Subject: Shuttles for our pallet stores

We run several pallet warehouses and repair our own machines. We need a four-way pallet shuttle: a low battery vehicle that carries one pallet through the rack, along the lanes and along the aisles. We will take about 200 a year. We want a sound middle-priced machine.

Pallets weigh up to 1,500 kg and measure 1,100 × 1,100 or 1,200 × 1,000 mm. In the lanes their undersides stand 185 mm above the lane rails. The shuttle must pass beneath with at least 10 mm to spare, and carry a pallet at least 15 mm above its supports.

The rack is built. The aisle rails are 1,054 mm apart inside. The lane rails are 916 mm apart inside and 13 mm higher, and are broken by a 100 mm gap wherever they cross an aisle rail. Position codes lie face up under the middle of one long side. The shuttle may take up 1,300 mm along the lane and 1,100 mm across it, and weigh 400 kg, the limit of our rack hoist.

We need 1 m/s loaded and 1.8 m/s empty. Changing direction and lifting a pallet may take 4 s together. In busy hours it makes an 8 m run every 12 s, at worst always with a full pallet, and it should keep that up for two hours between charges. Our chargers have two sprung contacts on the shuttle's centre line at its lane end, 72 and 112 mm above the aisle rail, for 48 V and 30 A.

The halls are dry but dusty, 5 to 35 °C. The shuttle must stop for obstacles in all four directions, and its stop button must still work after any single electrical fault.

Our fitters have hand tools and a small hoist. Battery and wheels are what we expect to change most, and neither job should mean opening a bearing or a gear case.

---

**What the rails and the pallet ask**

I take the shuttle at 350 kg. With its pallet it weighs 1,850 kg, or 18.1 kN.

- On four aisle wheels: 4.5 kN each.
- On eight lane wheels: 2.3 kN each. When the outer wheels of one end hang over a gap, the inner ones take 18.15 × 363/651/2 = 5.1 kN each.
- Rolling at 2%: 363 N. Speeding up at 0.5 m/s²: 925 N.

**Four choices that set the layout**

| Question | Chosen | Rejected |
|---|---|---|
| Lane wheels | Four pairs, 150 mm apart in each pair | Four single wheels: a 138 mm tyre can sink 21 mm into a 100 mm gap, but the flange lands on the aisle rail after 8 mm |
| Wheels that move | The four aisle wheels, on two end carriers | The eight lane wheels: twice as many moving axles, all driven |
| Wheel change and pallet lift | One half-turn of cranks at each end does both | Separate drives: two more gear motors, each 280 mm long, and two more servo drives to repair |
| Travel | One motor geared to both wheel sets | One motor per direction: simpler shafts, but one motor, reducer and drive always idle |

Steel flanges inboard of the tyres guide the shuttle, with 2 mm of play at each rail. Standing on its lane wheels it is 169 mm high.

**One half-turn, two jobs**

The crank throw is 35 mm, so the rollers rise 70 mm: 30 for the wheels and 40 for the pallet.

- At the bottom the rollers hold the carriers down. The force passes through the crank axes, so the motors hold no torque.
- Over the first 82° springs draw the carriers up. At the top each spring still pushes 6.1 N/mm × 36 mm = 220 N; two of them lift a carrier of about 190 N.
- The rollers then take up two lift beams and raise the bars. Top dead centre again needs no holding torque.

The price is that bars and aisle wheels cannot move independently. In the aisle the pallet rides on lowered bars.

Wheel and roller forces tip each carrier with about 520 N m. Its two rail carriages stand 680 N m each. Four posts in bronze bushes keep the bars upright.

**Torque needed and available**

| Axis | Needed | Available |
|---|---|---|
| Travel, at the wheels | 1,288 N × 69 mm = 89 N m at a start; 46 rms over 8 m and a 3 s stop | 4.8 N m × 8 × 40/28 × 0.92 = 50 rated; 110 peak, set by the reducer |
| Cranks, each end | 7.65 kN × 35 mm = 268 N m for the pallet; 305 for a loaded wheel change, losses included | 120 N m × 43/16, less losses: 315 rated, 500 peak |

An 8:1 reducer turns a pinion in a transfer case. One branch goes through a line shaft, two mitre gearboxes and two cross shafts to all lane wheels. The other reaches the rear aisle wheels through telescopic universal shafts, which tilt by up to 4.7°. The front aisle wheels run free: the driven pair then needs 1,288 N / 9.1 kN = 0.14 of grip, and more when a start toward the rear unloads it.

Each lift end has a 750 W servo and a 100:1 reducer. Its two cranks turn opposite ways, so their side forces cancel.

An aisle wheel puts 7.5 kN on its outer bearing, a spherical roller bearing set partly inside the wheel, and 3.0 kN on the inner ball bearing.

**Materials and processes for 200 a year**

This volume does not pay for press tools. Plates and sheets are laser cut and round pieces come from bar. The tyre mould pays, as it makes 2,400 a year.

| Pieces | Material | Process and what it asks |
|---|---|---|
| Floor, side plates, bulkheads, carriers | S355, zinc | Laser cut; bores and threads milled |
| Bar beams, spring lugs | S355, zinc | Sawn or milled, drilled |
| Shell, lid, control strip, rear strip | S235, 2 mm | Laser cut, folded and welded as needed, painted; bend radius one thickness |
| Brackets, pedestals, sensor bridges | DC01, zinc | Laser cut, folded where needed |
| Electrical tray, gear guards | DX51D | Laser cut from galvanised sheet |
| Wheel cores, housings, columns, posts, struts, rods, spacers | C45 | Turned; bearing and bush seats ground |
| Axles, shafts, crank journals and pins | 42CrMo4 | Turned or bright bar; seats ground |
| Gears, pinions | 16MnCr5 | Hobbed, case hardened, bores ground |
| Tracks, lift beams | Wear steel 450 HB | Milled running faces |
| Gear cases, transfer case and lid, tread plates | 6061 | Milled |
| Tyres | Cast polyurethane | Cast onto the cores |
| Return springs | Spring steel | Coiled, shot peened |
| Charging pad; contacts; shims; board | Laminate; copper; stainless 304; FR4 | Milled; laser cut; laser cut; etched |

Motors, reducers, mitre gearboxes, universal shafts, rail guides, rollers, bearings, battery, drives and sensors are bought.

**Power, stopping and leads**

The 48 V, 40 Ah battery holds 1.92 kWh. An 8 m cycle takes 2.9 kJ to roll, 1.3 to speed up and 0.8 to lift the pallet and change wheels. At 75% efficiency that is 560 W over 12 s. With 140 W for control, 80% of the charge lasts 2.2 h.

Each long face has a stop button, as anyone behind the shuttle could not reach one on the front. The rear one sits on a strip of its own on the side plate, so the shell lifts off without it. The two are wired in series, and both contacts of either open a safety relay. This cuts each drive's torque and also drops the main contactor; either path stops the shuttle.

Motors and sensors all sit on the frame, so no lead flexes. Rigid conduits take the end leads past the crank gears and through slots in the carriers.

**Building it and opening it again**

The transfer case and post columns go on the floor first. Then come cross shafts, the two lift modules built on their bulkheads, side plates with axles, carriers, electrics, lift frame, sensors and wheels. The shell is lowered over all, then battery and lid go in.

- Battery: take off the lid and four screws, unplug it and lift out 25 kg between the struts, with 5 mm to spare each side.
- Wheel: take off the lid and four shell screws, unscrew the charging pad, unplug its leads and the antenna's, lift the shell, then undo six M8. The flanges are wider than the shell's arches, so the shell has to come off. Bearings and gears stay closed.

**Check against the brief**

| Target | Verdict |
|---|---|
| 1,500 kg | Torque is enough by calculation for a centred pallet, with 3% to spare on the cranks' rating and 64% on their peak. Travel uses 46 of its 50 N m, so the assumed 2% of rolling must be measured; bearings and structure to be load tested |
| Both pallet sizes | Met: bars 710 mm over their outer edges |
| 10 mm below a pallet | Met: 16 mm |
| 15 mm above the supports | Met in the lanes: 24 mm, less about 4 mm by which the raised bars and lift beams bend, and the tyres' squash. In the aisle the pallet rides 3 mm below the supports' level, so no support may reach into the aisle. Question to the buyer: do all supports in your rack end clear of a pallet on its way along the aisle? |
| Rails and gaps | Met: one wheel of each pair stays on the rail; flanges pass 8 mm over the other rails before the tyres squash |
| Position codes | Not shown: a reader looks down through a notch in the floor, but a stop button's lead crosses its view and must be moved. Its range must suit the codes. Question to the buyer: how high do they lie? |
| 1,300 × 1,100 mm | Met without buffers: 1,144 × 1,000 |
| 400 kg | About 350 estimated; to be weighed |
| 1 m/s loaded, 1.8 empty | Met by calculation: 1.2 and 2.0 |
| 4 s for change and lift | Met by calculation: 180° at 67°/s takes 2.7 s, which leaves 1.3 s for the ramps |
| Two hours' work | An 8 m run and a half-turn of the cranks take 11.8 s, which leaves only 0.2 s for the cranks' ramps; 2.2 h calculated; both to be tested. If the ramps take longer, loaded travel must be faster than 1.2 m/s |
| Charger contacts | Met while it stands on its aisle wheels: plates centred at 72 and 112 mm. On its lane wheels they sit 13 mm lower, so it must charge on the aisle wheels. Leads of 6 mm² behind a 40 A fuse carry the 30 A |
| Dust, 5 to 35 °C | Gears enclosed, except the crank gears, which are only guarded; to be tested. How warm drives, motors and battery get under the shell at 35 °C is still to be worked out |
| Obstacles | Sensors face all four ways; stopping to be tested |
| Stop after one fault | Two paths provided; to be tested |
| Battery and wheels | Met |
| 200 a year, middle price | Processes suit the volume; not costed |

Weak spots, which I accept except for the brakes and the buffers:

- The brakes have no hand release. A dead shuttle needs a rescue vehicle; the floor has two holes for its hook. In a lane all its wheels stay locked, so it can only be dragged: the travel motor must get a brake that can be released from outside. Question to the buyer: what can your rescue vehicle pull, if you have one?

- Half the payload on one bar alone leans the lift frame by an estimated 1.2° on the way up.
- Buffers and end stops are missed: the model has none, and the rack, which is built, may have none either. Before release the shuttle must get buffers on all four faces, within 1,300 × 1,100 mm and clear of the charger, and every lane and aisle must end in a stop that they meet. Loaded, at 1.2 m/s, the shuttle holds 1,850 × 1.2² / 2 = 1,330 J. There is room for 78 mm at each end and 50 mm at each long face; even if all 50 mm gave way, the push would average 27 kN. Still to be worked out are the speed that the buffers must catch, their stroke and force, and seats on the frame that stand it. Question to the buyer: where can stops be fixed in your rack, and how much room does the charger take?
- It cannot cross rails that lie level with each other.

design.py (build123d, millimetres) builds the pieces and their assembly, and ends with product, the parts list, where each made piece names the folder of its shop programs. Its other words: bodies: what moves as one, the first standing still; joins: how the copies of a body hold; joints: a tree, each at 0 in the pose drawn; stops: copies that meet at the end of a range; loops: pins that close a linkage; couples: gears, screws, belts and cables; followers: pushed along until they touch; rolls: how it runs on the floor; springs: their two ends; cables: drawn only; order: each copy with the way it comes from, and how far; show: about six seconds of the product at work; along: threaded on before the wire is fixed; carries: the load of its use; yearly: how many are made in a year; spec: the ratings, loads, sizes and flows of such a product; drives: what moves each axis; tools: tool points with their payload. Part 1 of 4:

FILE: design.py
"""Four-way pallet shuttle, 1,500 kg. X along the lane, Y along the aisle; it stands on its aisle wheels with the bars seated."""
import math
from collections import defaultdict, namedtuple

from build123d import *


# ---------------------------------------------------------------- axes
WHEEL_D, TYRE_W = 138, 44
LANE_RIM_D, AISLE_RIM_D, RIM_T, RIM_FLANK = 148, 152, 4, 1.5  # every wheel has a steel flange inboard, which runs beside its rail's inner edge
WHEEL_W = TYRE_W + RIM_T
LANE_FACE, AISLE_FACE = 500, 569                # the wheels' outer faces, from the middle
PAIR_X, PAIR_HALF, LANE_Z = 363, 75, 102        # middle of a lane wheel pair, half its pitch, axle height
AISLE_Y, AISLE_Z = 365, AISLE_RIM_D / 2         # off the rack it stands on its flanges
# The rack: aisle rails 1,054 apart inside, their top at z = 7; lane rails and cross tubes 916 apart inside and 13 higher; the cross tubes end
# 25 short of the aisle rails. At a crossing the lane flanges, which hang lowest, pass 8 over the other rail in either direction.
CHANGE_STROKE = 30
LIFT_STROKE = 40
THROW = (CHANGE_STROKE + LIFT_STROKE) / 2
LANE_XS = [s * PAIR_X + k * PAIR_HALF for s in (-1, 1) for k in (-1, 1)]

# ---------------------------------------------------------------- shell
SKIN = 2                                        # sheet thickness; every inside bend radius is one thickness
HALF_L, HALF_W, CORNER = 568, 500, 47
HEM_Z, TOP_Z, DECK_Z = 57, 187, 197
BEVEL, BAY_BEVEL = 9, 17                        # top edge over the wheels, and over the set-back bay between them
BAY_HALF, BAY_DEPTH, CHEEK_RUN = 184, 7, 14
ARCH_R, CUSP_Z = 73, 120
END_ARCH_R, END_ARCH_Z = 74, 108
LID_HALF_L, DECK_HALF = 520, 238
BAR_Y, BAR_L, BAR_W, BAR_GAP = 300, 1030, 110, 3
BAR_TOP = DECK_Z + 4                            # seated; a loaded bar sags 0.8, so the pallet stays off the lid
WELL_X, WELL_YS, SEAM_X = 550, (262, 335), 556  # the opening past each bar's end; the weld between side and end cover
EYE_WINDOW, EYE_WINDOW_Z = (60, 29), 145
SLOT_WINDOW, SLOT_AT = (28, 57), (147, 94)
END_WINDOW, END_WINDOWS_AT = (62, 35), [(-110, 150), (105, 120)]
TOP_SLIT, CORNER_SLIT_AT, MIDDLE_SLIT_Y = (36, 11), (534, 443), 455
FACET_SLIT, FACET_SLIT_AT = (10, 38), (57, 150)
STRIP_HALF, STRIP_TOP, STRIP_FACE = 117, 99, 492
PANEL_Z, BUTTON_XS, SOCKET_X, PLUG_X, REAR_STOP_X = 77, (-84, -42, 0), 39, 84, 84
PAD, PAD_Z = (96, 80, 5), 99                    # charging pad on the +X end
CONTACT, CONTACT_PITCH, CONTACT_SUNK = (76, 26, 3), 40, 2.5
RAIL_W, RAIL_H = 68, 10                         # deck rail under the lid's edge
LID_SCREW_XS, LID_SCREW_Y = (-510, -170, 170, 510), 186  # the outer nuts stand clear of the raised lift beams
SHELL_SCREW_Y = 205
TREAD_T, LUG, LUG_PITCH, LUG_COUNT = 4, (28, 6, 1), 34, (30, 3)

# ---------------------------------------------------------------- frame
FLOOR_Z, FLOOR_T = 37, 8
FLOOR_TOP = FLOOR_Z + FLOOR_T
FRAME_HALF_L, SIDE_OUT, SIDE_T = 506, 450, 12
SIDE_IN, SIDE_TOP = SIDE_OUT - SIDE_T, TOP_Z - SKIN
SIDE_FEET_INSET, FOOT_LOBE_D = 7, 21            # keep the countersinks under side plates and bulkheads inside the floor's edge
READER_NOTCH = (84, 60)
PLATE_T = 15                                    # bulkheads, carriers and lift beams
SEAT_DEPTH = LANE_FACE - SIDE_OUT               # from a wheel's face to the plate that carries its housing
CARRIER_OUT = AISLE_FACE - SEAT_DEPTH
CARRIER_IN = CARRIER_OUT - PLATE_T
GUIDE_H = 40                                    # size 25 profile rail with its carriage, ISO 12090
BULK_OUT = CARRIER_IN - GUIDE_H
BULK_IN = BULK_OUT - PLATE_T
BULK_MID, BULK_TOP, BULK_HALF = BULK_IN + PLATE_T / 2, DECK_Z - 2 * SKIN, 335
ARM_Z, EAR_Z, EAR_SCREW_Z = 136, 160, 172       # the bulkhead's arm over the universal shaft, its ear over the gear case
EAR_POCKET = (26, 3, 4.5)                       # width, depth, corner radius: the ear bears on this pocket's ledge in the side plate
EAR_FILLET = 12                                 # at the ear's root
STRUT_D, STRUT_AT = 20, (155, 183)              # the battery lifts out between them
HOIST_Y, TOW_X, TOW_D = 118, 398, 20            # threads for M10 eye bolts under the lid; holes for a recovery hook
BRACKET_T, DOWEL = 3, (6, 20)
DOWEL_SLOT, DOWEL_SLOT_DEPTH = 2, 12            # the straight of the slot for a pair's second dowel, and its depth where it is blind
EDGE_BREAK = 0.3                                # on cut edges that a hand meets; they are drawn sharp

# ---------------------------------------------------------------- wheel unit, depths from the wheel's face
CORE_D, RIB_D, RIB_INSET = 114, 123, 4
STEP_D, STEP_DEPTH, DISH_D, WEB_T, BACK_D = 104, 2, 93, 8, 100
DISH_DEPTH, AISLE_DISH_DEPTH = 16, 7
SPIGOT_D, WHEEL_PCD, CAP_PCD = 30, 60, 98.5
WHEEL_TURNS = (14, 23, 42, 0)
FLANGE_D, FLANGE_T = 76, 10
AXLE_BEARING = (30, 62, 16, 40)                 # 6206 to ISO 15: bore, outside, width, inner ring
# A loaded aisle wheel puts 7.5 kN on its 22206 (C 64 kN) and 3.0 kN on its 6206 (C 20.3 kN): 30,000 h at 1.2 m/s.
HUB_BEARING = (30, 62, 25, 40)                  # sealed 22206
THIN_BEARING, LINE_BEARING, AISLE_BEARING = (20, 32, 7, 23.8), (20, 42, 12, 27), (25, 47, 12, 32)  # 6804, 6004, 6005
SPACER_L, ABUTMENT_D, ABUTMENT_L, AXLE_FLOAT = 6, 38, 2, 0.2  # the housing's shoulder is shorter than the spacer
HOUSING_D, HOUSING_FLANGE_D, HOUSING_PCD, HOUSING_NOSE, HOUSING_FLANGE_T, SHOULDER_D = 72, 96, 84, 6, 8, 55
HOUSING_L, AISLE_HOUSING_L = (size[2] + SPACER_L + AXLE_BEARING[2] for size in (AXLE_BEARING, HUB_BEARING))
INBOARD = SEAT_DEPTH - HOUSING_FLANGE_T - HOUSING_NOSE + HOUSING_L  # where the inner bearing ends
NUT_THREAD, NUT_PITCH, NUT_D, NUT_T = 25, 1.5, 38, 7  # KM5 to DIN 981
SLIP, TIGHT, K6, M7 = 0.04, 0.05, 0.01, 0.01    # play of a pilot; interference of a press fit, of a bearing on its shaft and in its seat
SHRINK, END_FLOAT, LEAD_IN = 0.08, 0.3, 0.5     # interference in a turned bore; play of a stack between two bearings

# ---------------------------------------------------------------- travel drive
MODULE, GEAR_TEETH, PINION_TEETH, BACKLASH = 2.5, 40, 28, 0.12
GEAR_BORE, GEAR_W, GEAR_BOSS = 28, 18, 2
GEAR_L = GEAR_W + GEAR_BOSS
SHAFT_D, HUB_D, HUB_L, PINION_W, PINION_BOSS = 20, 36, 12, 20, 1
PINION_L = PINION_W + HUB_L + 2 * PINION_BOSS
SET_SCREW_DEPTH = PINION_BOSS + HUB_L / 2
MESH, LIKE_MESH = MODULE * (GEAR_TEETH + PINION_TEETH) / 2, MODULE * PINION_TEETH
CROSS_Z = LANE_Z + math.sqrt(MESH ** 2 - PAIR_HALF ** 2)
MOTOR_Z = 112
MOTOR_Y = AISLE_Y - math.sqrt(MESH ** 2 - (MOTOR_Z - LANE_Z) ** 2)
LINE_Y = MOTOR_Y - math.sqrt(LIKE_MESH ** 2 - (CROSS_Z - MOTOR_Z) ** 2)
GEAR_ROOM, PINION_ROOM, CASE_WALL, CASE_T = 53.75, 38.75, 2.75, 44
CASE_REBATE = (6, 8)                            # wide and deep, round the back: room for the rising aisle housing and the ear's root
CASE_SCREWS, CASE_DOWELS = [(0, 54), (0, 67), (-40, 175), (40, 175)], [(-58, 163), (58, 163)]
TRANSFER_HALF, TRANSFER_YS, TRANSFER_TOPS, TRANSFER_STEP_Y = 33, (168, 430), (184, 164), 234
TRANSFER_SCREWS, TRANSFER_DOWELS = [(178, 174), (178, 57), (310, 56), (420, 56), (420, 153), (318, 154)], [(180, 82), (403, 155)]
TRANSFER_X = 28                                 # off centre, so that the motor draws out past the mitre gearbox
TRANSFER_FEET = [(x, y) for x in (-24, 24) for y in (205, 405)]
MITRE, MITRE_NECK, MITRE_SLEEVE, MITRE_HOLES, MITRE_SOCKET = 70, 25, 32, 48, 42
PEDESTAL_HALF, PEDESTAL_FOOT, PEDESTAL_SCREWS, SHIM_T = 40, 22, (62, 106), 1
YOKE_HUB, YOKE_REACH, YOKE_D, CROSS_PIN_D, SPLINE_AF = 38, 54, 40, 8, 17  # joints 20 x 40 to DIN 808, long form
INNER_JOINT_X, OUTER_JOINT_X = 90, 432
SLEEVE_L, SPLINE_L, FORK_GAP = 250, 200, 20
REDUCER_D, REDUCER_PILOT, REDUCER_PCD, REDUCER_COLLAR, MOTOR_SHAFT = 80, 60, 70, 4, (19, 35)
Servo = namedtuple("Servo", "flange pilot pcd screw length reducer_length shaft_length key_at ratio")
TRAVEL, LIFT = Servo(100, 95, 115, 8, 183, 100, 62, 33, 8), Servo(80, 70, 90, 6, 165, 115, 40, 22, 100)
KEYS = {6: (6, 3.5, 2.8), 8: (7, 4, 3.3)}       # DIN 6885 by width: height, depth in the shaft, depth in the hub
KEY_L = {6: 32, 8: 16}                          # a loaded start presses the line pinion's key with 97 MPa, a yoke's with 69

# ---------------------------------------------------------------- lift and wheel change
LIFT_MODULE, CRANK_TEETH, LIFT_PINION_TEETH, CRANK_W = 3, 43, 16, 19
CRANK_Z, CRANK_GAP = 106, 2                     # the gears clear a bulkhead that is rolled 1.3 thick
CRANK_FACE = BULK_OUT + CRANK_GAP + CRANK_W
LIFT_MESH, LIFT_DIP = LIFT_MODULE * (CRANK_TEETH + LIFT_PINION_TEETH) / 2, 12.2  # at this dip of the pinion both cranks are in phase
LIFT_MOTOR_Y, LIFT_MOTOR_Z = LIFT_MODULE * CRANK_TEETH / 2, CRANK_Z - LIFT_MESH * math.sin(math.radians(LIFT_DIP))
CRANK_Y = LIFT_MOTOR_Y + LIFT_MESH * math.cos(math.radians(LIFT_DIP))
IDLER_Y = LIFT_MODULE * CRANK_TEETH - CRANK_Y
JOURNAL_HEAD, SEAL_W, DUST_CAP = (46, 4), 7, (20, 10, 1)  # the cap: depth, grip, wall
ROLLER_BORE, ROLLER_D, ROLLER_W = 12, 32, 15    # NATV12 to ISO 7063
PIN_HEAD, PIN_SEAT = (20, 3), 11
TRACK, TRACK_Y, TRACK_PITCH, TRACK_DOWEL_PITCH = (62, 22, 16), 168, 22, 48
TRACK_TOP = CRANK_Z - THROW - ROLLER_D / 2
CARRIER_BOTTOM, CARRIER_TOP = TRACK_TOP - TRACK[1], 140
GUIDE_Y, RAIL, RAIL_PITCH, CARRIAGE, CARRIAGE_PITCH = 294, (23, 121, 22), 30, (48, 91), 35  # the rails end under the seated lift beams
RAIL_SCREWS = [(0, k * RAIL_PITCH) for k in (-1, 0, 1)]
RAIL_Z, CARRIAGE_Z = FLOOR_Z + RAIL[1] / 2, FLOOR_Z + CARRIAGE[1] / 2
SPRING_Y, SPRING_LUG, SPRING_LUG_Z, SPRING_LUG_PITCH = 252, (44, 14, 30), 132, 30
SPRING_X = CARRIER_OUT + SPRING_LUG[2] / 2
SPRING_D, SPRING_WIRE, SPRING_COILS, SPRING_FREE, ROD_D = 24, 3.2, 19, 146, 16  # shot peened
SPRING_L = SPRING_LUG_Z - SPRING_LUG[1] / 2 - FLOOR_TOP
TONGUE_YS, TONGUE_X, OVERTRAVEL = (212, 268), 558, 2  # at dead centre the carrier clears its lower stop
BEAM_IN, BEAM_TOP, HORN_YS, HORN_Z = CRANK_FACE + 2, 151, (246, 267, 335), 160
BEAM_BOTTOM = TRACK_TOP + CHANGE_STROKE + ROLLER_D
BAR_BEAM, BAR_BELLY, BAR_SCREW_PITCH = (1020, 90, 20), (870, 10), 36
BAR_SEAT = BAR_TOP - TREAD_T - BAR_BEAM[2]
# A load on one bar alone tips the frame over its rollers: the posts hold it in their bushes, and at full lift by their heads.
POST_X, POST_D, POST_SPIGOT, POST_HEAD, BUSH = 402, 30, (26, 18), (40, 5), (34, 20)
POST_PLAY, POST_GAP = 1.5, 1.5                  # the posts swing as the loaded bars and beams bend; room under a post's head, and over it at full lift
COLUMN_SHIFT = (0.3, -0.4)                      # each column stands off its post the way that the post swings
COLUMN_D, COLUMN_FOOT, COLUMN_PCD, COLUMN_TOP = 50, (80, 12), 64, BAR_SEAT - BAR_BELLY[1]
GUARD_XS, GUARD_HALF, GUARD_SCREWS = (430, CARRIER_IN - 2), 215, [(440, y) for y in (-170, 0, 170)]

# ---------------------------------------------------------------- electrics
BATTERY, BATTERY_SCREWS = (280, 280, 140), (304, 200)
TRAY, TRAY_AT, TRAY_SCREWS = (212, 232), (274, -94), (160, 216, 256, -94)  # the screws stand clear of the cross shaft
BOARD, BOARD_AT, BOARD_SCREWS, STANDOFF = (160, 100, 1.6), (-256, 42), (150, 90), (5.5, 12, 6)  # standoff: across flats, height, thread
EAR, EAR_T = 10, 3                              # mounting ears of the bought units
Unit = namedtuple("Unit", "size terminals places rows", defaults=((0,),))
TRAY_UNITS = {"Isolator": Unit((64, 44, 56), 3, [(228, -6)], (-13,)), "Fuse holder": Unit((64, 28, 26), 2, [(316, -10)]),
              "Contactor": Unit((60, 50, 58), 4, [(228, -58)]), "Precharge": Unit((56, 22, 18), 4, [(316, -46)]),
              "Fuse box": Unit((78, 22, 24), 6, [(306, -96)]), "Drive fuse block": Unit((90, 28, 26), 5, [(244, -124)]),
              "Bus bar": Unit((80, 18, 20), 5, [(244, -184)])}
FLOOR_UNITS = {"Servo drive": Unit((120, 84, 26), 6, [(234, 150), (-234, -150), (-234, 150)]), "Safety relay": Unit((96, 23, 84), 7, [(-10, -200)]),
               "Converter": Unit((96, 44, 28), 4, [(108, -214)]), "Radio": Unit((84, 62, 26), 3, [(-124, -226)])}
BOARD_PLUGS = {"supply": (-62, -40), "west sensors": (-34, 40), "east sensors": (34, 40), "east drive": (62, -42), "west drive": (45, -42),
               "travel drive": (28, -42), "battery": (11, -42), "reader": (-6, -42), "relay": (-23, -42), "panel": (-40, -42), "radio": (70, -12)}
LASER, LASER_PITCH, EYE_Z = (56, 26, 30), 44, 150
PHOTOCELL, PHOTOCELL_PITCH, PHOTOCELL_Z = (31, 20, 11), 25, 174
SIDE_LOOKER_AT = (538, FACET_SLIT_AT[1] - 3)    # 4 clear of the corner facet
READER, READER_Z, READER_PITCH = (44, 30, 28), 115, 34
HUB_BOX, HUB_BOX_Z = Unit((150, 32, 18), 6, [(0, 0)], (-8, 8)), 172
BRIDGE_X, BRIDGE_SCREW = 533, (548, 224)        # the face that carries the end sensors
CORNER_SCREWS, STRIP_SCREWS, PLUG_SCREWS = [(498, 165), (498, 177)], [(-90, 112), (90, 112)], [(110, 67), (110, 87)]
PLUG, PLUG_PITCH, PLUG_HOLE = (16, 35, 48), 19, 20
SIDE_PORT, ARM_PORT, END_PORT, PORT_D = (70, 152), (372, 160), (232, 98), 24
CONDUIT = (20, 1.5, 75)                         # leads the end cables past the crank gear and through the carrier
PANEL_WINDOW, GREASE_D, STUD = (2 * (PLUG_X + PLUG[0]), PLUG[1]), 8, (5, 12)
ANTENNA, ANTENNA_LEAD = (28, 14, 9), 10
ANTENNA_AT = (SPRING_X, ANTENNA[1] / 2 - WELL_YS[0])
SWITCH_DROP = 7                                 # under the raised lower edge of lift beam and carrier, which uncover their switches only at the top
LIFT_SWITCH_Z, CHANGE_SWITCH_Z = BEAM_BOTTOM + LIFT_STROKE - SWITCH_DROP, FLOOR_TOP + OVERTRAVEL + CHANGE_STROKE - SWITCH_DROP
SWITCHES_AT = [(-230, LIFT_SWITCH_Z, BEAM_IN - 2), (-254, CHANGE_SWITCH_Z, CARRIER_IN - 2)]  # travel waits for them

# ---------------------------------------------------------------- features
PITCH = {3: 0.5, 4: 0.7, 5: 0.8, 6: 1, 8: 1.25, 10: 1.5, 12: 1.75}
TAP_DRILL = {3: 2.5, 4: 3.3, 5: 4.2, 6: 5, 8: 6.8, 10: 8.5, 12: 10.2}
CLEARANCE = {3: 3.4, 4: 4.5, 5: 5.5, 6: 6.6, 8: 9, 10: 11}
CLINCH_HOLE, NUTS = 5.4, {5: (8, 4.7), 12: (17, 4), 19: (23, 4)}  # for M4; across flats and height
CAP_HEAD = {3: (5.5, 2.5), 4: (7, 3), 6: (10, 5), 8: (13, 6), 10: (16, 8)}  # ISO 4762: head, key
COUNTERBORE = {6: (11, 6.5), 8: (14, 8.5)}
X, Y, Z = Vector(1, 0, 0), Vector(0, 1, 0), Vector(0, 0, 1)
FLIP, HOME = Rot(0, 180, 0), Location()
UP, DOWN = (Align.CENTER, Align.CENTER, Align.MIN), (Align.CENTER, Align.CENTER, Align.MAX)
Holes = namedtuple("Holes", "points out d depth blind tap tap_depth sink bore fit slot", defaults=(False, 0, 0, 0, None, False, None))
Turned = namedtuple("Turned", "top outside inside chamfer flank", defaults=((), 0.5, None))  # (diameter, length) steps from the top down


def on(z, points):
    return [(x, y, z) for x, y in points]


def grid(width, height, x=0, y=0):
    """The corners of a rectangle about (x, y); two points if one side is 0."""
    return sorted({(x + i * width / 2, y + j * height / 2) for i in (-1, 1) for j in (-1, 1)})


def polar(r, angle, x=0, y=0):
    return x + r * math.cos(math.radians(angle)), y + r * math.sin(math.radians(angle))


def ring(pcd, count=4, start=45, x=0, y=0):
    return [polar(pcd / 2, start + 360 * k / count, x, y) for k in range(count)]


def both(half):
    """Points and their mirror images, in order round an outline."""
    return [*half, *((-x, y) for x, y in reversed(half))]


def ear_screws(size, places=((0, 0),)):
    return [p for at in places for p in grid(size[0] + EAR, 0, *at)]


def clear(size, points, depth, out=Z, head=None):
    """Clearance holes; head is "sunk" for ISO 10642 or "bored" for ISO 4762."""
    return Holes(points, out, CLEARANCE[size], depth, sink=2.24 * size * (head == "sunk"), bore=COUNTERBORE[size] if head == "bored" else None)


def tapped(size, points, depth, out=Z, blind=False):
    return Holes(points, out, TAP_DRILL[size], depth + 3 * PITCH[size] * blind, blind, size, depth)


def fitted(d, points, depth, out=Z):
    """Reamed or bored holes with a lead-in."""
    return Holes(points, out, d, depth, sink=d + 2 * LEAD_IN, fit=True)


def dowel_seats(pairs, z, depth, out=Z, blind_slot=False):
    """For pairs of dowels that stand in the mating piece: a reamed hole, and a slot that points at it and takes up the scatter of their distance."""
    first, second = (on(z, points) for points in zip(*pairs))
    along = (Vector(second[0]) - Vector(first[0])).normalized()
    slots = fitted(DOWEL[0] + SLIP, second, DOWEL_SLOT_DEPTH if blind_slot else depth, out)._replace(blind=blind_slot, slot=along)
    return {"dowels": fitted(DOWEL[0], first, depth, out), "dowel slots": slots}


def cut_slots(h):
    """Cuts slots for dowels, with their lead-in, in the part that is being built."""
    for point in h.points:
        for width, depth, taper in ((h.d, h.depth, 0), (h.sink, LEAD_IN, 45)):
            with BuildSketch(Plane(point, h.slot, -h.out)) as slot:
                SlotCenterToCenter(DOWEL_SLOT, width)
            extrude(slot.sketch, depth, taper=taper, mode=Mode.SUBTRACT)


def drill(groups):
    """Cuts groups of holes in the part that is being built."""
    for h in groups:
        if h.slot:
            cut_slots(h)
            continue
        mouths = [Plane(p, z_dir=h.out).location for p in h.points]
        with Locations(*mouths):
            if h.tap:
                Cylinder(h.tap / 2, h.tap_depth, align=DOWN, mode=Mode.SUBTRACT)
            if h.blind or not h.tap:
                Cylinder(h.d / 2, h.depth, align=DOWN, mode=Mode.SUBTRACT)
            if h.sink:
                Cone(h.d / 2, h.sink / 2, (h.sink - h.d) / 2, align=DOWN, mode=Mode.SUBTRACT)
            if h.bore:
                Cylinder(h.bore[0] / 2, h.bore[1], align=DOWN, mode=Mode.SUBTRACT)
        if h.blind:
            with Locations(*(m * Pos(0, 0, -h.depth) for m in mouths)):
                Cone(0, h.d / 2, 0.3 * h.d, align=DOWN, mode=Mode.SUBTRACT)


def outline(points, mode=Mode.ADD):
    """A polygon in the sketch that is being built, whichever way round its points are listed."""
    area = sum(a[0] * b[1] - b[0] * a[1] for a, b in zip(points, [*points[1:], points[0]]))
    return Polygon(*(points if area > 0 else points[::-1]), align=None, mode=mode)


def contour(top, steps, edge, side=1, flank=None):
    """(radius, z) down a stepped outside (side 1) or bore (-1), with a lead-in on every proud corner. flank: rise and run of the last step's face."""
    points, z = [], top
    for k, (d, length) in enumerate(steps):
        before, after = (min(edge, side * (d - steps[j][0]) / 4) if 0 <= j < len(steps) else edge for j in (k - 1, k + 1))
        r, before, after = d / 2, min(before, length / 3), min(after, length / 3)
        rise, run = flank if flank and k == len(steps) - 1 else (before, before)
        points += [(r - side * rise, z), (r, z - run)] if before > 0 else [(r, z)]
        z -= length
        points += [(r, z + after), (r - side * after, z)] if after > 0 else [(r, z)]
    return points


def half_section(piece):
    """The sketch that a turned piece is revolved from."""
    outside = contour(piece.top, piece.outside, piece.chamfer, flank=piece.flank)
    inside = contour(piece.top, piece.inside, piece.chamfer, -1) or [(0, piece.top)]
    if inside[-1][1] > outside[-1][1] + 1e-6:
        floor = [(inside[-2][0], inside[-1][1]), (0, inside[-1][1])] if piece.inside else inside
        inside = [*inside[:-2], *floor, (0, outside[-1][1])]
    with BuildSketch(Plane.XZ) as section:
        outline(outside + inside[::-1])
    return section.sketch


def tooth_gaps(module, teeth, z):
    """All that lies outside a 20 degree involute gear, out to a ring beyond its tips. A tooth stands on +X."""
    pitch = module * teeth / 2
    base, root, tip = pitch * math.cos(math.radians(20)), pitch - 1.25 * module, pitch + 1.1 * module
    involute = lambda r: math.degrees(math.tan(math.acos(base / r)) - math.acos(base / r))
    half = lambda r: 90 / teeth - math.degrees(BACKLASH / pitch / 2) + involute(pitch) - involute(max(r, base))
    radii = [max(base, root) + (tip - max(base, root)) * k / 4 for k in range(5)]
    with BuildSketch(Plane.XY.offset(z)) as gaps:
        Circle(tip + module)
        with BuildLine():
            for k in range(teeth):
                a = 360 * k / teeth
                for s in (-1, 1):
                    Spline(*(polar(r, a + s * half(r)) for r in radii))
                    if root < base:
                        Line(polar(root, a + s * half(root)), polar(base, a + s * half(base)))
                Line(polar(tip, a - half(tip)), polar(tip, a + half(tip)))
                ThreePointArc(polar(root, a + half(root)), polar(root, a + 180 / teeth), polar(root, a + 360 / teeth - half(root)))
        make_face(mode=Mode.SUBTRACT)
    return gaps.sketch


def hub_keyway(width, bore, z=0):
    with BuildSketch(Plane.XY.offset(z)) as way:
        Rectangle(bore / 2 + KEYS[width][2], width, align=(Align.MIN, Align.CENTER))
    return way.sketch


def key_seats(width, d, heights):
    """The floors of key seats on the +X side of a shaft along Z."""
    with BuildSketch(Plane.YZ.offset(d / 2 - KEYS[width][1])) as seats:
        with Locations(*((0, z) for z in heights)):
            SlotOverall(KEY_L[width], width, rotation=90)
    return seats.sketch


def bend(start, end, first, second, t=SKIN):
    """Adds the bend along the sharp outer edge start-end between two flats, given by their outward normals."""
    first, second, run = first.normalized(), second.normalized(), Vector(end) - Vector(start)
    centre = Vector(start) - (first + second) * (2 * t / (1 + first.dot(second)))
    angle = first.get_angle(second)
    with BuildSketch(Plane(centre, first, first.cross(second))) as sector:
        Circle(2 * t)
        Circle(t, mode=Mode.SUBTRACT)
        outline([(0, 0), (4 * t, 0), polar(4 * t, angle)], Mode.INTERSECT)
    extrude(sector.sketch, run.length, dir=run.normalized())


def windows(size, points, radius=2):
    with Locations(*points):
        RectangleRounded(*size, radius, mode=Mode.SUBTRACT)


def ports(d, points):
    with Locations(*points):
        Circle(d / 2, mode=Mode.SUBTRACT)


def arches(radius, points):
    """Wheel arches, open downward."""
    with Locations(*points):
        Circle(radius, mode=Mode.SUBTRACT)
        Rectangle(2 * radius, 2 * radius, align=(Align.CENTER, Align.MAX), mode=Mode.SUBTRACT)


# ================================================================ shell
SQUARE, MITRED = 2 * SKIN, 2 * SKIN * math.tan(math.radians(22.5))  # what a bend of 90 and of 45 degrees takes from each flat
BAY_FACE, WING_X, CORNER_X = HALF_W - BAY_DEPTH, BAY_HALF + CHEEK_RUN, HALF_L - CORNER
WELD_GAP = 0.2
CHEEK_WAY = Vector(CHEEK_RUN, -BAY_DEPTH, 0).normalized()


def cheek_x(y):
    """Where the slanted cheek lies, at a distance y from the middle."""
    return WING_X - (HALF_W - y) * CHEEK_RUN / BAY_DEPTH


def make_side_cover():
    slope, facet, drop = Vector(0, -1, 1), CORNER * math.sqrt(2), MITRED / math.sqrt(2)
    wing_top, bay_top = HALF_W - BEVEL - MITRED, BAY_FACE - BAY_BEVEL - MITRED
    wing_z, bay_z = TOP_Z - BEVEL, TOP_Z - BAY_BEVEL
    bar_x, bar_y = BAR_L / 2 + BAR_GAP, BAR_Y + BAR_W / 2 + BAR_GAP
    wing_ridge = (cheek_x(HALF_W - BEVEL + drop), CORNER_X + BEVEL - drop)
    bay_ridge, bay_crease = cheek_x(bay_top), cheek_x(BAY_FACE - drop)
    with BuildPart() as cover:
        with BuildSketch(Plane.XY.offset(TOP_Z)):
            outline(both([(bay_ridge, -bay_top), (cheek_x(wing_top), -wing_top), (CORNER_X + BEVEL + MITRED, -wing_top),
                          (SEAM_X, SEAM_X - CORNER_X - HALF_W), (SEAM_X, -WELL_YS[1]), (bar_x, -WELL_YS[1]), (bar_x, -bar_y)]))
            windows(TOP_SLIT, [(0, -MIDDLE_SLIT_Y), *both([(CORNER_SLIT_AT[0], -CORNER_SLIT_AT[1])])])
        extrude(amount=-SKIN)
        # the bay between the wheel pairs
        bend((-bay_ridge, BAY_BEVEL - BAY_FACE, TOP_Z), (bay_ridge, BAY_BEVEL - BAY_FACE, TOP_Z), Z, slope)
        with BuildSketch(Plane((0, -BAY_FACE, bay_z), X, slope)):
            outline(both([(bay_crease, MITRED), (bay_ridge, BAY_BEVEL * math.sqrt(2) - MITRED)]))
        extrude(amount=-SKIN)
        bend((-bay_crease, -BAY_FACE, bay_z), (bay_crease, -BAY_FACE, bay_z), slope, -Y)
        with BuildSketch(Plane.XZ.offset(BAY_FACE)):
            outline(both([(BAY_HALF, HEM_Z), (BAY_HALF, bay_z - SQUARE), (bay_crease, bay_z - MITRED)]))
            windows(EYE_WINDOW, [(0, EYE_WINDOW_Z)])
            windows(SLOT_WINDOW, [SLOT_AT])
            windows((2 * STRIP_HALF + 2, 2 * (STRIP_TOP + 1 - HEM_Z)), [(0, HEM_Z)], 1)
        extrude(amount=-SKIN)
        # the wings over the wheels, each with its corner facet
        for s in (-1, 1):
            bend(*((s * x, BEVEL - HALF_W, TOP_Z) for x in wing_ridge), Z, slope)
            with BuildSketch(Plane((0, -HALF_W, wing_z), X, slope)):
                outline([(s * (CORNER_X - MITRED), MITRED), (s * WING_X, MITRED), *((s * x, BEVEL * math.sqrt(2) - MITRED) for x in wing_ridge)])
            extrude(amount=-SKIN)
            bend((s * WING_X, -HALF_W, wing_z), (s * (CORNER_X - MITRED), -HALF_W, wing_z), slope, -Y)
            with BuildSketch(Plane.XZ.offset(HALF_W)):
                outline([(s * WING_X, HEM_Z), (s * (CORNER_X - MITRED), HEM_Z), (s * (CORNER_X - MITRED), wing_z - MITRED), (s * WING_X, wing_z - MITRED)])
                arches(ARCH_R, grid(2 * PAIR_HALF, 0, s * PAIR_X, LANE_Z))
                windows((PAIR_HALF, 2 * (CUSP_Z - HEM_Z)), [(s * PAIR_X, HEM_Z)])
            extrude(amount=-SKIN)
            bend((s * CORNER_X, -HALF_W, HEM_Z), (s * CORNER_X, -HALF_W, wing_z - SQUARE), -Y, Vector(s, -1, 0))
            with BuildSketch(Plane((s * CORNER_X, -HALF_W, 0), (1, s, 0), (s, -1, 0))):
                outline([(s * u, z) for u, z in ((MITRED, HEM_Z), (facet, HEM_Z), (facet, SIDE_TOP - WELD_GAP), (BEVEL + SQUARE, SIDE_TOP - WELD_GAP),
                                                 (SQUARE, wing_z), (MITRED, wing_z - SQUARE))])
                windows(FACET_SLIT, [(s * FACET_SLIT_AT[0], FACET_SLIT_AT[1])])
            extrude(amount=-SKIN)
    return cover.part


def make_cheek():
    """Closes the step between bay and wing. x runs from the bay's edge; the upper edges stand back for the weld."""
    along = lambda y: (cheek_x(y) - BAY_HALF) / CHEEK_WAY.X
    with BuildPart() as cheek:
        with BuildSketch():
            outline([(0, HEM_Z), (along(HALF_W) - 1, HEM_Z), (along(HALF_W) - 1, TOP_Z - BEVEL - 1.5), (along(HALF_W - BEVEL), SIDE_TOP),
                     (along(BAY_FACE - BAY_BEVEL + SKIN), SIDE_TOP), (0, TOP_Z - BAY_BEVEL)])
        extrude(amount=SKIN / 2, both=True)
    return cheek.part


PAD_SCREWS = grid(PAD[0] - 16, 0)
CONTACT_SCREWS = grid(40, 0)
CHARGING_COVER_HOLES = {"pad": Holes([(HALF_L, y, PAD_Z + z) for y, z in PAD_SCREWS], X, CLINCH_HOLE, SKIN)}


def make_end_cover(s=-1):
    """s: the end, -1 or 1."""
    edge, ledge, flat, bar_x = HALF_W - CORNER - 1.5, DECK_HALF + SKIN, HALF_L - SQUARE, BAR_L / 2 + BAR_GAP
    with BuildPart() as cover:
        with BuildSketch(Plane.YZ.offset(s * HALF_L)):
            outline(both([(edge, HEM_Z), (edge, TOP_Z - SQUARE), (ledge, TOP_Z - SQUARE), (ledge, TOP_Z - SQUARE - 1.5),
                          (DECK_HALF, TOP_Z - SQUARE - 1.5), (DECK_HALF, DECK_Z - SQUARE)]))
            arches(END_ARCH_R, both([(AISLE_Y, END_ARCH_Z)]))
            windows(END_WINDOW, END_WINDOWS_AT)
            if s > 0:
                windows((58, 58), [(0, PAD_Z)], 6)  # keeps the contacts' studs clear of the steel
        extrude(amount=-s * SKIN)
        bend((s * HALF_L, -DECK_HALF, DECK_Z), (s * HALF_L, DECK_HALF, DECK_Z), X * s, Z)
        with BuildSketch(Plane.XY.offset(DECK_Z)):
            with Locations((s * (flat + LID_HALF_L + 1) / 2, 0)):
                Rectangle(flat - LID_HALF_L - 1, 2 * DECK_HALF)
        extrude(amount=-SKIN)
        for k in (-1, 1):
            bend((s * HALF_L, k * ledge, TOP_Z), (s * HALF_L, k * edge, TOP_Z), X * s, Z)
            with BuildSketch(Plane.XY.offset(TOP_Z)):
                outline([(s * x, k * y) for x, y in ((flat, ledge), (bar_x, ledge), (bar_x, WELL_YS[0]), (WELL_X, WELL_YS[0]), (WELL_X, WELL_YS[1]),
                                                     (SEAM_X, WELL_YS[1]), (SEAM_X, HALF_W + CORNER_X - SEAM_X),
                                                     (flat - 1, HALF_W + CORNER_X - flat + 1), (flat, edge))])
                if (s, k) == (1, -1):
                    ports(5, [(ANTENNA_AT[0] + ANTENNA_LEAD, ANTENNA_AT[1])])
            extrude(amount=-SKIN)
    return cover.part


def make_charging_end_cover():
    plain = make_end_cover(1)
    with BuildPart() as cover:
        add(plain)
        drill(CHARGING_COVER_HOLES.values())
    return cover.part


def make_arch_wall():
    """The inboard wall of an aisle wheel's well."""
    with BuildPart() as wall:
        Box(HALF_L - SKIN - (AISLE_FACE - TYRE_W) - BAR_GAP, SIDE_TOP - HEM_Z, SKIN, align=(Align.MAX, Align.MIN, Align.CENTER))
        fillet(wall.edges().filter_by(Axis.Z).group_by(Axis.X)[-1].sort_by(Axis.Y)[-1], 1.5 * SKIN)
    return wall.part


THIN_SINK = dict(d=6.2, depth=SKIN, sink=2.24 * 4)  # an M4 head in 2 mm: the wide hole leaves a land
DECK_RAIL_HOLES = {"nuts": Holes([(x, LID_SCREW_Y, DECK_Z - SKIN) for x in LID_SCREW_XS], Z, CLINCH_HOLE, SKIN),
                   "frame": Holes(on(DECK_Z - SKIN, both([(BULK_MID, SHELL_SCREW_Y)])), Z, **THIN_SINK)}
LID_HOLES = {"rails": Holes([(x, k * LID_SCREW_Y, SKIN) for x in LID_SCREW_XS for k in (-1, 1)], Z, **THIN_SINK)}


def make_deck_rail():
    half, edge, top = HALF_L - SQUARE, DECK_HALF + SKIN, DECK_Z - SKIN
    with BuildPart() as rail:
        with Locations((0, edge - (RAIL_W + SQUARE) / 2, top)):
            Box(2 * half, RAIL_W - SQUARE, SKIN, align=DOWN)
        bend((-half, edge, top), (half, edge, top), Z, Y)
        with Locations((0, edge - SKIN / 2, top - SQUARE)):
            Box(2 * half, SKIN, RAIL_H - SQUARE, align=DOWN)
        with BuildSketch(Plane.XY.offset(top)):  # the lift beams rise here
            with Locations(*both([(BEAM_IN + PLATE_T / 2, edge)])):
                Rectangle(PLATE_T + 6, 3 * SQUARE)
        extrude(amount=-RAIL_H, mode=Mode.SUBTRACT)
        drill(DECK_RAIL_HOLES.values())
    return rail.part


def make_deck_lid():
    with BuildPart() as lid:
        with BuildSketch():
            RectangleRounded(2 * LID_HALF_L, 2 * DECK_HALF, 2)
        extrude(amount=SKIN)
        drill(LID_HOLES.values())
    return lid.part


SOCKET_SCREWS = [(-9.5, 12), (9.5, -12)]  # D-size panel cut-out
BUTTON_D, SOCKET_D = 19, 24
STRIP_HOLES = {"socket": clear(3, [(SOCKET_X + x, PANEL_Z + y, 0) for x, y in SOCKET_SCREWS], SKIN)}


def make_strip(controls):
    """Its face lies on z = 0, with y up; a step behind it reaches the side plate."""
    back = SIDE_OUT - STRIP_FACE
    with BuildPart() as strip:
        with BuildSketch():
            outline(both([(STRIP_HALF, HEM_Z), (STRIP_HALF, STRIP_TOP - SQUARE)]))
            ports(BUTTON_D + 0.3, [(x, PANEL_Z) for x in (BUTTON_XS if controls else [REAR_STOP_X])])
            if controls:
                ports(SOCKET_D, [(SOCKET_X, PANEL_Z)])
        extrude(amount=-SKIN)
        bend((-STRIP_HALF, STRIP_TOP, 0), (STRIP_HALF, STRIP_TOP, 0), Z, Y)
        with Locations((0, STRIP_TOP - SKIN / 2, back / 2)):
            Box(2 * STRIP_HALF, SKIN, -back - 2 * SQUARE)
        bend((-STRIP_HALF, STRIP_TOP - SKIN, back), (STRIP_HALF, STRIP_TOP - SKIN, back), -Y, -Z)
        with BuildSketch(Plane.XY.offset(back)):
            outline(both([(STRIP_HALF, STRIP_TOP + SKIN), (STRIP_HALF, STRIP_SCREWS[0][1] + 8)]))
            ports(CLEARANCE[4], STRIP_SCREWS)
        extrude(amount=SKIN)
        if controls:
            with Locations((PLUG_X - 3.5, PANEL_Z - PLUG[1] / 2 - 0.3, 0)):
                Box(PLUG[0] + 9, STRIP_TOP - HEM_Z, 2 * SQUARE, align=(Align.CENTER, Align.MIN, Align.MAX), mode=Mode.SUBTRACT)
            drill(STRIP_HOLES.values())
    return strip.part


def make_control_strip():
    return make_strip(controls=True)


def make_rear_strip():
    """Carries the second stop button."""
    return make_strip(controls=False)


def make_strip_wall():
    """Closes an end of the control strip or the rear strip; it stops short of the plug's bracket."""
    with BuildPart() as wall:
        Box(STRIP_FACE - SKIN - SIDE_OUT - BRACKET_T - 1, STRIP_TOP - SKIN - HEM_Z, SKIN, align=(Align.MAX, Align.MIN, Align.CENTER))
        fillet(wall.edges().filter_by(Axis.Z).group_by(Axis.X)[-1].sort_by(Axis.Y)[-1], 1.5 * SKIN)
    return wall.part


PAD_HOLES = {"cover": clear(4, on(PAD[2], PAD_SCREWS), PAD[2], head="sunk"),
             "contacts": clear(STUD[0], [(x, k * CONTACT_PITCH / 2, PAD[2] - CONTACT_SUNK) for k in (-1, 1) for x, _ in CONTACT_SCREWS], PAD[2] - CONTACT_SUNK)}
CONTACT_HOLES = {"studs": Holes(on(CONTACT[2], CONTACT_SCREWS), Z, STUD[0], CONTACT[2])}


def make_charging_pad():
    with BuildPart() as pad:
        with BuildSketch():
            RectangleRounded(*PAD[:2], 3)
        extrude(amount=PAD[2])
        with BuildSketch(Plane.XY.offset(PAD[2])):
            with Locations(*grid(0, CONTACT_PITCH)):
                RectangleRounded(CONTACT[0] + 0.6, CONTACT[1] + 0.6, 5)
        extrude(amount=-CONTACT_SUNK, mode=Mode.SUBTRACT)
        drill(PAD_HOLES.values())
    return pad.part


def make_charging_contact():
    with BuildPart() as contact:
        with BuildSketch():
            RectangleRounded(*CONTACT[:2], 5)
        extrude(amount=CONTACT[2])
        drill(CONTACT_HOLES.values())
    return contact.part


TREAD_SCREWS = [(i * LUG_PITCH, (0.5 if i % 2 else -0.5) * LUG_PITCH) for i in (-14, -9, -4, 3, 8, 13)]
TREAD_HOLES = {"beam": clear(4, on(TREAD_T, TREAD_SCREWS), TREAD_T, head="sunk")}
LUGS = [((i - (LUG_COUNT[0] - 1) / 2) * LUG_PITCH, (j - (LUG_COUNT[1] - 1) / 2) * LUG_PITCH, 45 if (i + j) % 2 else -45)
        for i in range(LUG_COUNT[0]) for j in range(LUG_COUNT[1])]


def make_tread_plate():
    with BuildPart() as plate:
        with BuildSketch():
            RectangleRounded(BAR_L, BAR_W, 3)
        extrude(amount=TREAD_T)
        with BuildSketch(Plane.XY.offset(TREAD_T)):
            with Locations(*(Location((x, y), angle) for x, y, angle in LUGS)):
                SlotOverall(*LUG[:2])
        extrude(amount=LUG[2])
        drill(TREAD_HOLES.values())
    return plate.part


# ================================================================ wheel: z = 0 is its face, +z outward
def core_steps(dish, rim):
    return Turned(0, [(CORE_D, RIB_INSET), (RIB_D, TYRE_W - RIB_INSET), (rim, RIM_T)],
                  [(STEP_D, STEP_DEPTH), (DISH_D, dish - STEP_DEPTH), (SPIGOT_D, WEB_T), (BACK_D, WHEEL_W - dish - WEB_T)], flank=((rim - WHEEL_D) / 2, RIM_FLANK))


def core_holes(dish):
    return {"axle": clear(8, on(-dish, ring(WHEEL_PCD, 6, 0)), WEB_T), "cap": Holes(on(-STEP_DEPTH, ring(CAP_PCD, 2, 0)), Z, 3, 6, blind=True)}


LANE_CORE, AISLE_CORE = core_steps(DISH_DEPTH, LANE_RIM_D), core_steps(AISLE_DISH_DEPTH, AISLE_RIM_D)
TYRE_EDGE, CROWN = 1.5, 0.4
TYRE = [(RIB_D / 2, -RIB_INSET - 0.5), (RIB_D / 2 - 0.5, -RIB_INSET), (CORE_D / 2 + 0.2, -RIB_INSET), (CORE_D / 2, 0.2 - RIB_INSET), (CORE_D / 2, -0.5),
        (WHEEL_D / 2 - TYRE_EDGE, -0.5), (WHEEL_D / 2 - CROWN, -0.5 - TYRE_EDGE), (WHEEL_D / 2, -TYRE_W / 2), (WHEEL_D / 2 - CROWN, -TYRE_W),
        (RIB_D / 2 + 0.25, -TYRE_W), (RIB_D / 2, 0.25 - TYRE_W)]


def make_lane_wheel_core():
    return make_turned(LANE_CORE, core_holes(DISH_DEPTH))


def make_aisle_wheel_core():
    return make_turned(AISLE_CORE, core_holes(AISLE_DISH_DEPTH))


def make_tyre():
    with BuildPart() as tyre:
        with BuildSketch(Plane.XZ):
            outline(TYRE)
        revolve()
    return tyre.part


# ================================================================ wheel unit
BORE, RACE_D, RACE_W, _ = AXLE_BEARING
THREADED_END = [(NUT_THREAD - 2.3, 2.5), (NUT_THREAD, 6.5)]  # relief to DIN 76, then the locknut's thread
DRAW = 0.5                                                   # a seat is this much short, so that the nut draws the stack tight
STUB_L = YOKE_HUB + DRAW
SPACER = Turned(0, [(ABUTMENT_D, SPACER_L / 4), (SHOULDER_D - 1, SPACER_L / 2), (ABUTMENT_D, SPACER_L / 4)], [(BORE + 0.2, SPACER_L)])  # its rib centres it until the shaft is in
LANE_KEY_DEPTH, AISLE_KEY_DEPTH = INBOARD + GEAR_L / 2, AISLE_FACE - OUTER_JOINT_X - YOKE_REACH + YOKE_HUB / 2
HOUSING_TAIL = HOUSING_L - HOUSING_NOSE - HOUSING_FLANGE_T


def housing_steps(length):
    return Turned(0, [(HOUSING_D - SLIP, length - HOUSING_TAIL - HOUSING_FLANGE_T), (HOUSING_FLANGE_D, HOUSING_FLANGE_T), (HOUSING_D - SLIP, HOUSING_TAIL)],
                  [(RACE_D - M7, length - SPACER_L - RACE_W), (SHOULDER_D, SPACER_L - AXLE_FLOAT), (RACE_D - M7, RACE_W + AXLE_FLOAT)])


def housing_holes(length):
    return {"plate": clear(6, on(HOUSING_TAIL + HOUSING_FLANGE_T - length, ring(HOUSING_PCD)), HOUSING_FLANGE_T)}


def axle_steps(dish, seat, tail):
    return Turned(2 - dish, [(SPIGOT_D - SLIP, WEB_T + 2), (FLANGE_D, FLANGE_T), (ABUTMENT_D, ABUTMENT_L), (BORE + K6, seat - DRAW), *tail])


def axle_holes(dish):
    return {"wheel": tapped(8, on(-dish - WEB_T, ring(WHEEL_PCD, 6, 0)), FLANGE_T)}


LANE_AXLE = axle_steps(DISH_DEPTH, HOUSING_L, [(GEAR_BORE - SLIP, GEAR_L), *THREADED_END])
AISLE_AXLE = axle_steps(AISLE_DISH_DEPTH, AISLE_HOUSING_L, [*THREADED_END, (SHAFT_D - SLIP, STUB_L)])


def make_turned(steps, holes=None):
    with BuildPart() as piece:
        revolve(half_section(steps))
        drill((holes or {}).values())
    return piece.part


def make_bearing_housing():
    return make_turned(housing_steps(HOUSING_L), housing_holes(HOUSING_L))


def make_aisle_housing():
    """Its long nose reaches into the wheel."""
    return make_turned(housing_steps(AISLE_HOUSING_L), housing_holes(AISLE_HOUSING_L))


def make_bearing_spacer():
    return make_turned(SPACER)


def make_lane_axle():
    with BuildPart() as axle:
        revolve(half_section(LANE_AXLE))
        extrude(key_seats(8, GEAR_BORE, [-LANE_KEY_DEPTH]), KEYS[8][0], mode=Mode.SUBTRACT)
        drill(axle_holes(DISH_DEPTH).values())
    return axle.part


def make_aisle_axle():
    with BuildPart() as axle:
        revolve(half_section(AISLE_AXLE))
        extrude(key_seats(6, SHAFT_D, [-AISLE_KEY_DEPTH]), KEYS[6][0], mode=Mode.SUBTRACT)
        drill(axle_holes(AISLE_DISH_DEPTH).values())
    return axle.part


# ================================================================ frame
SIDE_FEET_XS, BULK_FEET_YS = (-488, -330, -215, -115, 115, 215, 330, 488), (-322, -212, -90, 212, 322)
LASER_SCREWS = [*grid(LASER_PITCH, 0, 0, EYE_Z), *grid(0, LASER_PITCH, *SLOT_AT)]
PHOTOCELL_SCREWS = grid(PHOTOCELL_PITCH, 0, 0, -6)
POSTS_AT, RODS_AT = grid(2 * POST_X, 2 * BAR_Y), grid(2 * SPRING_X, 2 * SPRING_Y)
COLUMNS_AT = grid(2 * (POST_X + COLUMN_SHIFT[0]), 2 * (BAR_Y + COLUMN_SHIFT[1]))
BULK_FEET = [(s * BULK_MID, s * y) for s in (1, -1) for y in BULK_FEET_YS]
CASE_FEET = [(TRANSFER_X + x, y) for x, y in TRANSFER_FEET]
SIDE_FEET = [(x, s * (SIDE_OUT - SIDE_FEET_INSET)) for s in (-1, 1) for x in SIDE_FEET_XS]
COLUMN_FEET = [p for at in COLUMNS_AT for p in ring(COLUMN_PCD, 4, 45, *at)]

FLOOR_HOLES = {
    "side plates": clear(6, on(0, SIDE_FEET), FLOOR_T, -Z, "sunk"),
    "uprights": clear(8, on(0, [*BULK_FEET, *CASE_FEET, *COLUMN_FEET, *RODS_AT]), FLOOR_T, -Z, "sunk"),
    "pedestals": tapped(6, on(0, [p for s in (-1, 1) for p in grid(*PEDESTAL_SCREWS[::-1], s * PAIR_X, LINE_Y)]), FLOOR_T, -Z),
    "battery": tapped(8, on(0, grid(*BATTERY_SCREWS)), FLOOR_T, -Z),
    "electrics": tapped(4, on(0, [*grid(*TRAY_SCREWS), *grid(2 * BRIDGE_SCREW[0], 2 * BRIDGE_SCREW[1]),
                                  *(p for unit in FLOOR_UNITS.values() for p in ear_screws(unit.size, unit.places))]), FLOOR_T, -Z),
    "board": tapped(3, on(0, grid(*BOARD_SCREWS, *BOARD_AT)), FLOOR_T, -Z),
    "guards": tapped(4, on(0, both(GUARD_SCREWS)), FLOOR_T, -Z)._replace(sink=6)}  # room for the sunk heads


def make_floor_plate():
    shoulder = SIDE_IN - CASE_T - 2
    with BuildPart() as floor:
        with BuildSketch():
            Rectangle(2 * BULK_OUT, 2 * SIDE_OUT)
            for s in (-1, 1):
                outline(both([(FRAME_HALF_L, s * SIDE_OUT), (FRAME_HALF_L, s * (shoulder + 16)), (FRAME_HALF_L - 16, s * shoulder)]))
            with Locations(*grid(0, sum(TONGUE_YS))):  # tongues under the carriers
                RectangleRounded(2 * TONGUE_X, TONGUE_YS[1] - TONGUE_YS[0], 4)
            with Locations(*BULK_FEET):  # lobes round the sunk heads under the bulkheads
                Circle(FOOT_LOBE_D / 2)
            windows((READER_NOTCH[0], 2 * READER_NOTCH[1]), [(0, -SIDE_OUT)], 6)
            windows((TRAY[0] - 32, TRAY[1] - 32), [TRAY_AT], 10)
            ports(TOW_D, both([(TOW_X, 0)]))
        extrude(amount=FLOOR_T)
        drill(FLOOR_HOLES.values())
    return floor.part


SIDE_HOLES = {
    "housings": fitted(HOUSING_D, [(x, LANE_Z, SIDE_T) for x in LANE_XS], SIDE_T),
    "housing screws": tapped(6, on(SIDE_T, [p for x in LANE_XS for p in ring(HOUSING_PCD, 4, 45, x, LANE_Z)]), SIDE_T),
    "gear cases": clear(6, [(s * PAIR_X + x, z, SIDE_T) for s in (-1, 1) for x, z in CASE_SCREWS], SIDE_T),
    "bulkheads": clear(10, on(SIDE_T, both([(BULK_MID, EAR_SCREW_Z)])), SIDE_T, head="sunk"),
    "lasers": clear(4, on(SIDE_T, LASER_SCREWS), SIDE_T),
    "brackets": tapped(4, on(SIDE_T, [*both(CORNER_SCREWS), *STRIP_SCREWS, *PLUG_SCREWS, *grid(READER_PITCH, 0, 0, READER_Z)]), SIDE_T),
    "photocell": tapped(3, [(x, PHOTOCELL_Z + y, SIDE_T) for x, y in PHOTOCELL_SCREWS], SIDE_T),
    "floor": tapped(6, [(x, FLOOR_TOP, SIDE_T - SIDE_FEET_INSET) for x in SIDE_FEET_XS], 11, -Y, blind=True)}
THIN_RELIEF = (27, 1.5)
SIDE_DOWELS = dowel_seats([[(s * PAIR_X + x, z) for x, z in CASE_DOWELS] for s in (-1, 1)], 0, SIDE_T, -Z)
SIDE_SEATS = fitted(THIN_BEARING[1] - M7, on(0, both([(PAIR_X, CROSS_Z)])), THIN_BEARING[2], -Z)


def make_side_plate():
    """x along the shuttle, y up, z outward."""
    with BuildPart() as plate:
        with BuildSketch():
            outline(both([(FRAME_HALF_L, FLOOR_TOP), (FRAME_HALF_L, SIDE_TOP)]))
            windows(PANEL_WINDOW, [(0, PANEL_Z)], 6)
            ports(PORT_D, [SIDE_PORT])
        extrude(amount=SIDE_T)
        with BuildSketch():
            with Locations(*both([(BULK_MID, SIDE_TOP)])):
                RectangleRounded(EAR_POCKET[0], 2 * (SIDE_TOP - EAR_Z), EAR_POCKET[2])
        extrude(amount=EAR_POCKET[1], mode=Mode.SUBTRACT)
        with Locations(*SIDE_SEATS.points):
            Cylinder(THIN_RELIEF[0] / 2, THIN_BEARING[2] + THIN_RELIEF[1], align=UP, mode=Mode.SUBTRACT)
        drill([SIDE_SEATS, *SIDE_DOWELS.values(), *SIDE_HOLES.values()])
    return plate.part


LIFT_AXES = (-CRANK_Y, IDLER_Y, CRANK_Y)
REDUCER_PASS = 40
EAR_ROOT, EAR_END = SIDE_IN - CASE_T - 2, SIDE_IN + EAR_POCKET[1]
BULK_HOLES = {
    "housings": fitted(HOUSING_D, [(y, CRANK_Z, PLATE_T) for y in LIFT_AXES], PLATE_T),
    "housing screws": tapped(6, on(PLATE_T, [p for y in LIFT_AXES for p in ring(HOUSING_PCD, 4, 45, y, CRANK_Z)]), PLATE_T),
    "reducer": clear(6, on(PLATE_T, ring(REDUCER_PCD, 4, 45, LIFT_MOTOR_Y, LIFT_MOTOR_Z)), PLATE_T, head="bored"),
    "rails": clear(6, on(PLATE_T, both([(GUIDE_Y, RAIL_Z + z) for _, z in RAIL_SCREWS])), PLATE_T),
    "struts": clear(8, on(PLATE_T, both([STRUT_AT])), PLATE_T),
    "switches": Holes([(y, z, PLATE_T) for y, z, _ in SWITCHES_AT], Z, 12.5, PLATE_T),
    "sensor box": tapped(4, on(PLATE_T, ear_screws(HUB_BOX.size, [(0, HUB_BOX_Z)])), PLATE_T),
    "floor": tapped(8, [(y, FLOOR_TOP, PLATE_T / 2) for y in BULK_FEET_YS], 15, -Y, blind=True),
    "side plates left": tapped(10, [(-EAR_END, EAR_SCREW_Z, PLATE_T / 2)], 24, -X, blind=True),
    "side plates right": tapped(10, [(EAR_END, EAR_SCREW_Z, PLATE_T / 2)], 24, X, blind=True),
    "eye bolts": tapped(10, [(s * HOIST_Y, BULK_TOP, PLATE_T / 2) for s in (-1, 1)], 21, Y, blind=True),
    "shell": tapped(4, [(s * SHELL_SCREW_Y, BULK_TOP, PLATE_T / 2) for s in (-1, 1)], 12, Y, blind=True)._replace(sink=6)}  # room for the sunk heads
BULK_SEATS = [fitted(REDUCER_PILOT, [(LIFT_MOTOR_Y, LIFT_MOTOR_Z, 0)], REDUCER_COLLAR, -Z), fitted(HOUSING_D, [(y, CRANK_Z, 0) for y in LIFT_AXES], PLATE_T, -Z)]


def make_bulkhead(stock=0):
    """x across the shuttle, y up, z outward"""
    bar_out, saddle = BAR_Y + BAR_BEAM[1] / 2 + 4, BAR_SEAT - 3
    with BuildPart() as bulkhead:
        with BuildSketch() as blank:
            outline(both([(BULK_HALF, FLOOR_TOP), (BULK_HALF, ARM_Z), (EAR_ROOT, ARM_Z), (EAR_ROOT, EAR_Z - stock),
                          (EAR_END + stock, EAR_Z - stock), (EAR_END + stock, SIDE_TOP - 1), (bar_out, SIDE_TOP - 1), (bar_out, saddle),
                          (DECK_HALF - 8, saddle), (DECK_HALF - 8, BULK_TOP)]))
            armpit = lambda v: math.dist((abs(v.X), v.Y), (BULK_HALF, ARM_Z)) < 0.1
            root = lambda v: math.dist((abs(v.X), v.Y), (EAR_ROOT, EAR_Z - stock)) < 0.1
            fillet(blank.vertices().filter_by(lambda v: abs(v.X) < SIDE_IN and v.Y > FLOOR_TOP and not armpit(v) and not root(v)), 4)
            fillet(blank.vertices().filter_by(root), EAR_FILLET)
            fillet(blank.vertices().filter_by(armpit), 25)
            chamfer(blank.vertices().filter_by(lambda v: abs(v.X) > SIDE_IN and v.Y < EAR_SCREW_Z), LEAD_IN)
            ports(REDUCER_PASS, [(LIFT_MOTOR_Y, LIFT_MOTOR_Z)])
            ports(PORT_D, both([ARM_PORT]))
            ports(CONDUIT[0] + 0.2, both([END_PORT]))
        extrude(amount=PLATE_T)
        drill([*BULK_SEATS, *BULK_HOLES.values()])
    return bulkhead.part


STRUT = Turned(BULK_IN, [(STRUT_D, 2 * BULK_IN)])
STRUT_HOLES = {s: tapped(8, [(0, 0, s * BULK_IN)], 15, Z * s, blind=True) for s in (-1, 1)}


def make_strut():
    """Keeps the bulkheads upright against the overhung wheels and cranks"""
    return make_turned(STRUT, STRUT_HOLES)


# ================================================================ travel drive
WHEEL_GEAR = Turned(0, [(ABUTMENT_D, GEAR_BOSS), (MODULE * (GEAR_TEETH + 2), GEAR_W)], [(GEAR_BORE, GEAR_L)])
PINION = Turned(0, [(THIN_BEARING[3] - 0.3, PINION_BOSS), (HUB_D, HUB_L), (MODULE * (PINION_TEETH + 2), PINION_W), (THIN_BEARING[3] - 0.3, PINION_BOSS - END_FLOAT)],
                [(SHAFT_D, PINION_L - END_FLOAT)], 0.3)
PINION_HOLES = {"set screw": tapped(6, [(-HUB_D / 2, 0, -SET_SCREW_DEPTH)], (HUB_D - SHAFT_D) / 2 + 1, -X)}
ROOM_HALF = PINION_L / 2
CROSS_HALF, LINE_HALF = SIDE_IN + THIN_BEARING[2], PAIR_X - MITRE / 2 - MITRE_NECK + MITRE_SOCKET - 1
GROUND_D = SHAFT_D - SLIP  # f7: pinions, sleeves and bearings slide on; pinions and inner rings are bonded with retaining compound
CROSS_SHAFT, LINE_SHAFT = (Turned(half, [(GROUND_D, 2 * half)], chamfer=1) for half in (CROSS_HALF, LINE_HALF))
CROSS_KEYS = [ROOM_HALF - SIDE_IN, LINE_Y, SIDE_IN - ROOM_HALF]
LINE_KEYS = [MITRE_SOCKET / 2 - LINE_HALF, TRANSFER_X, LINE_HALF - MITRE_SOCKET / 2]
COLLAR_L, YOKE_START = 12, INNER_JOINT_X - YOKE_REACH
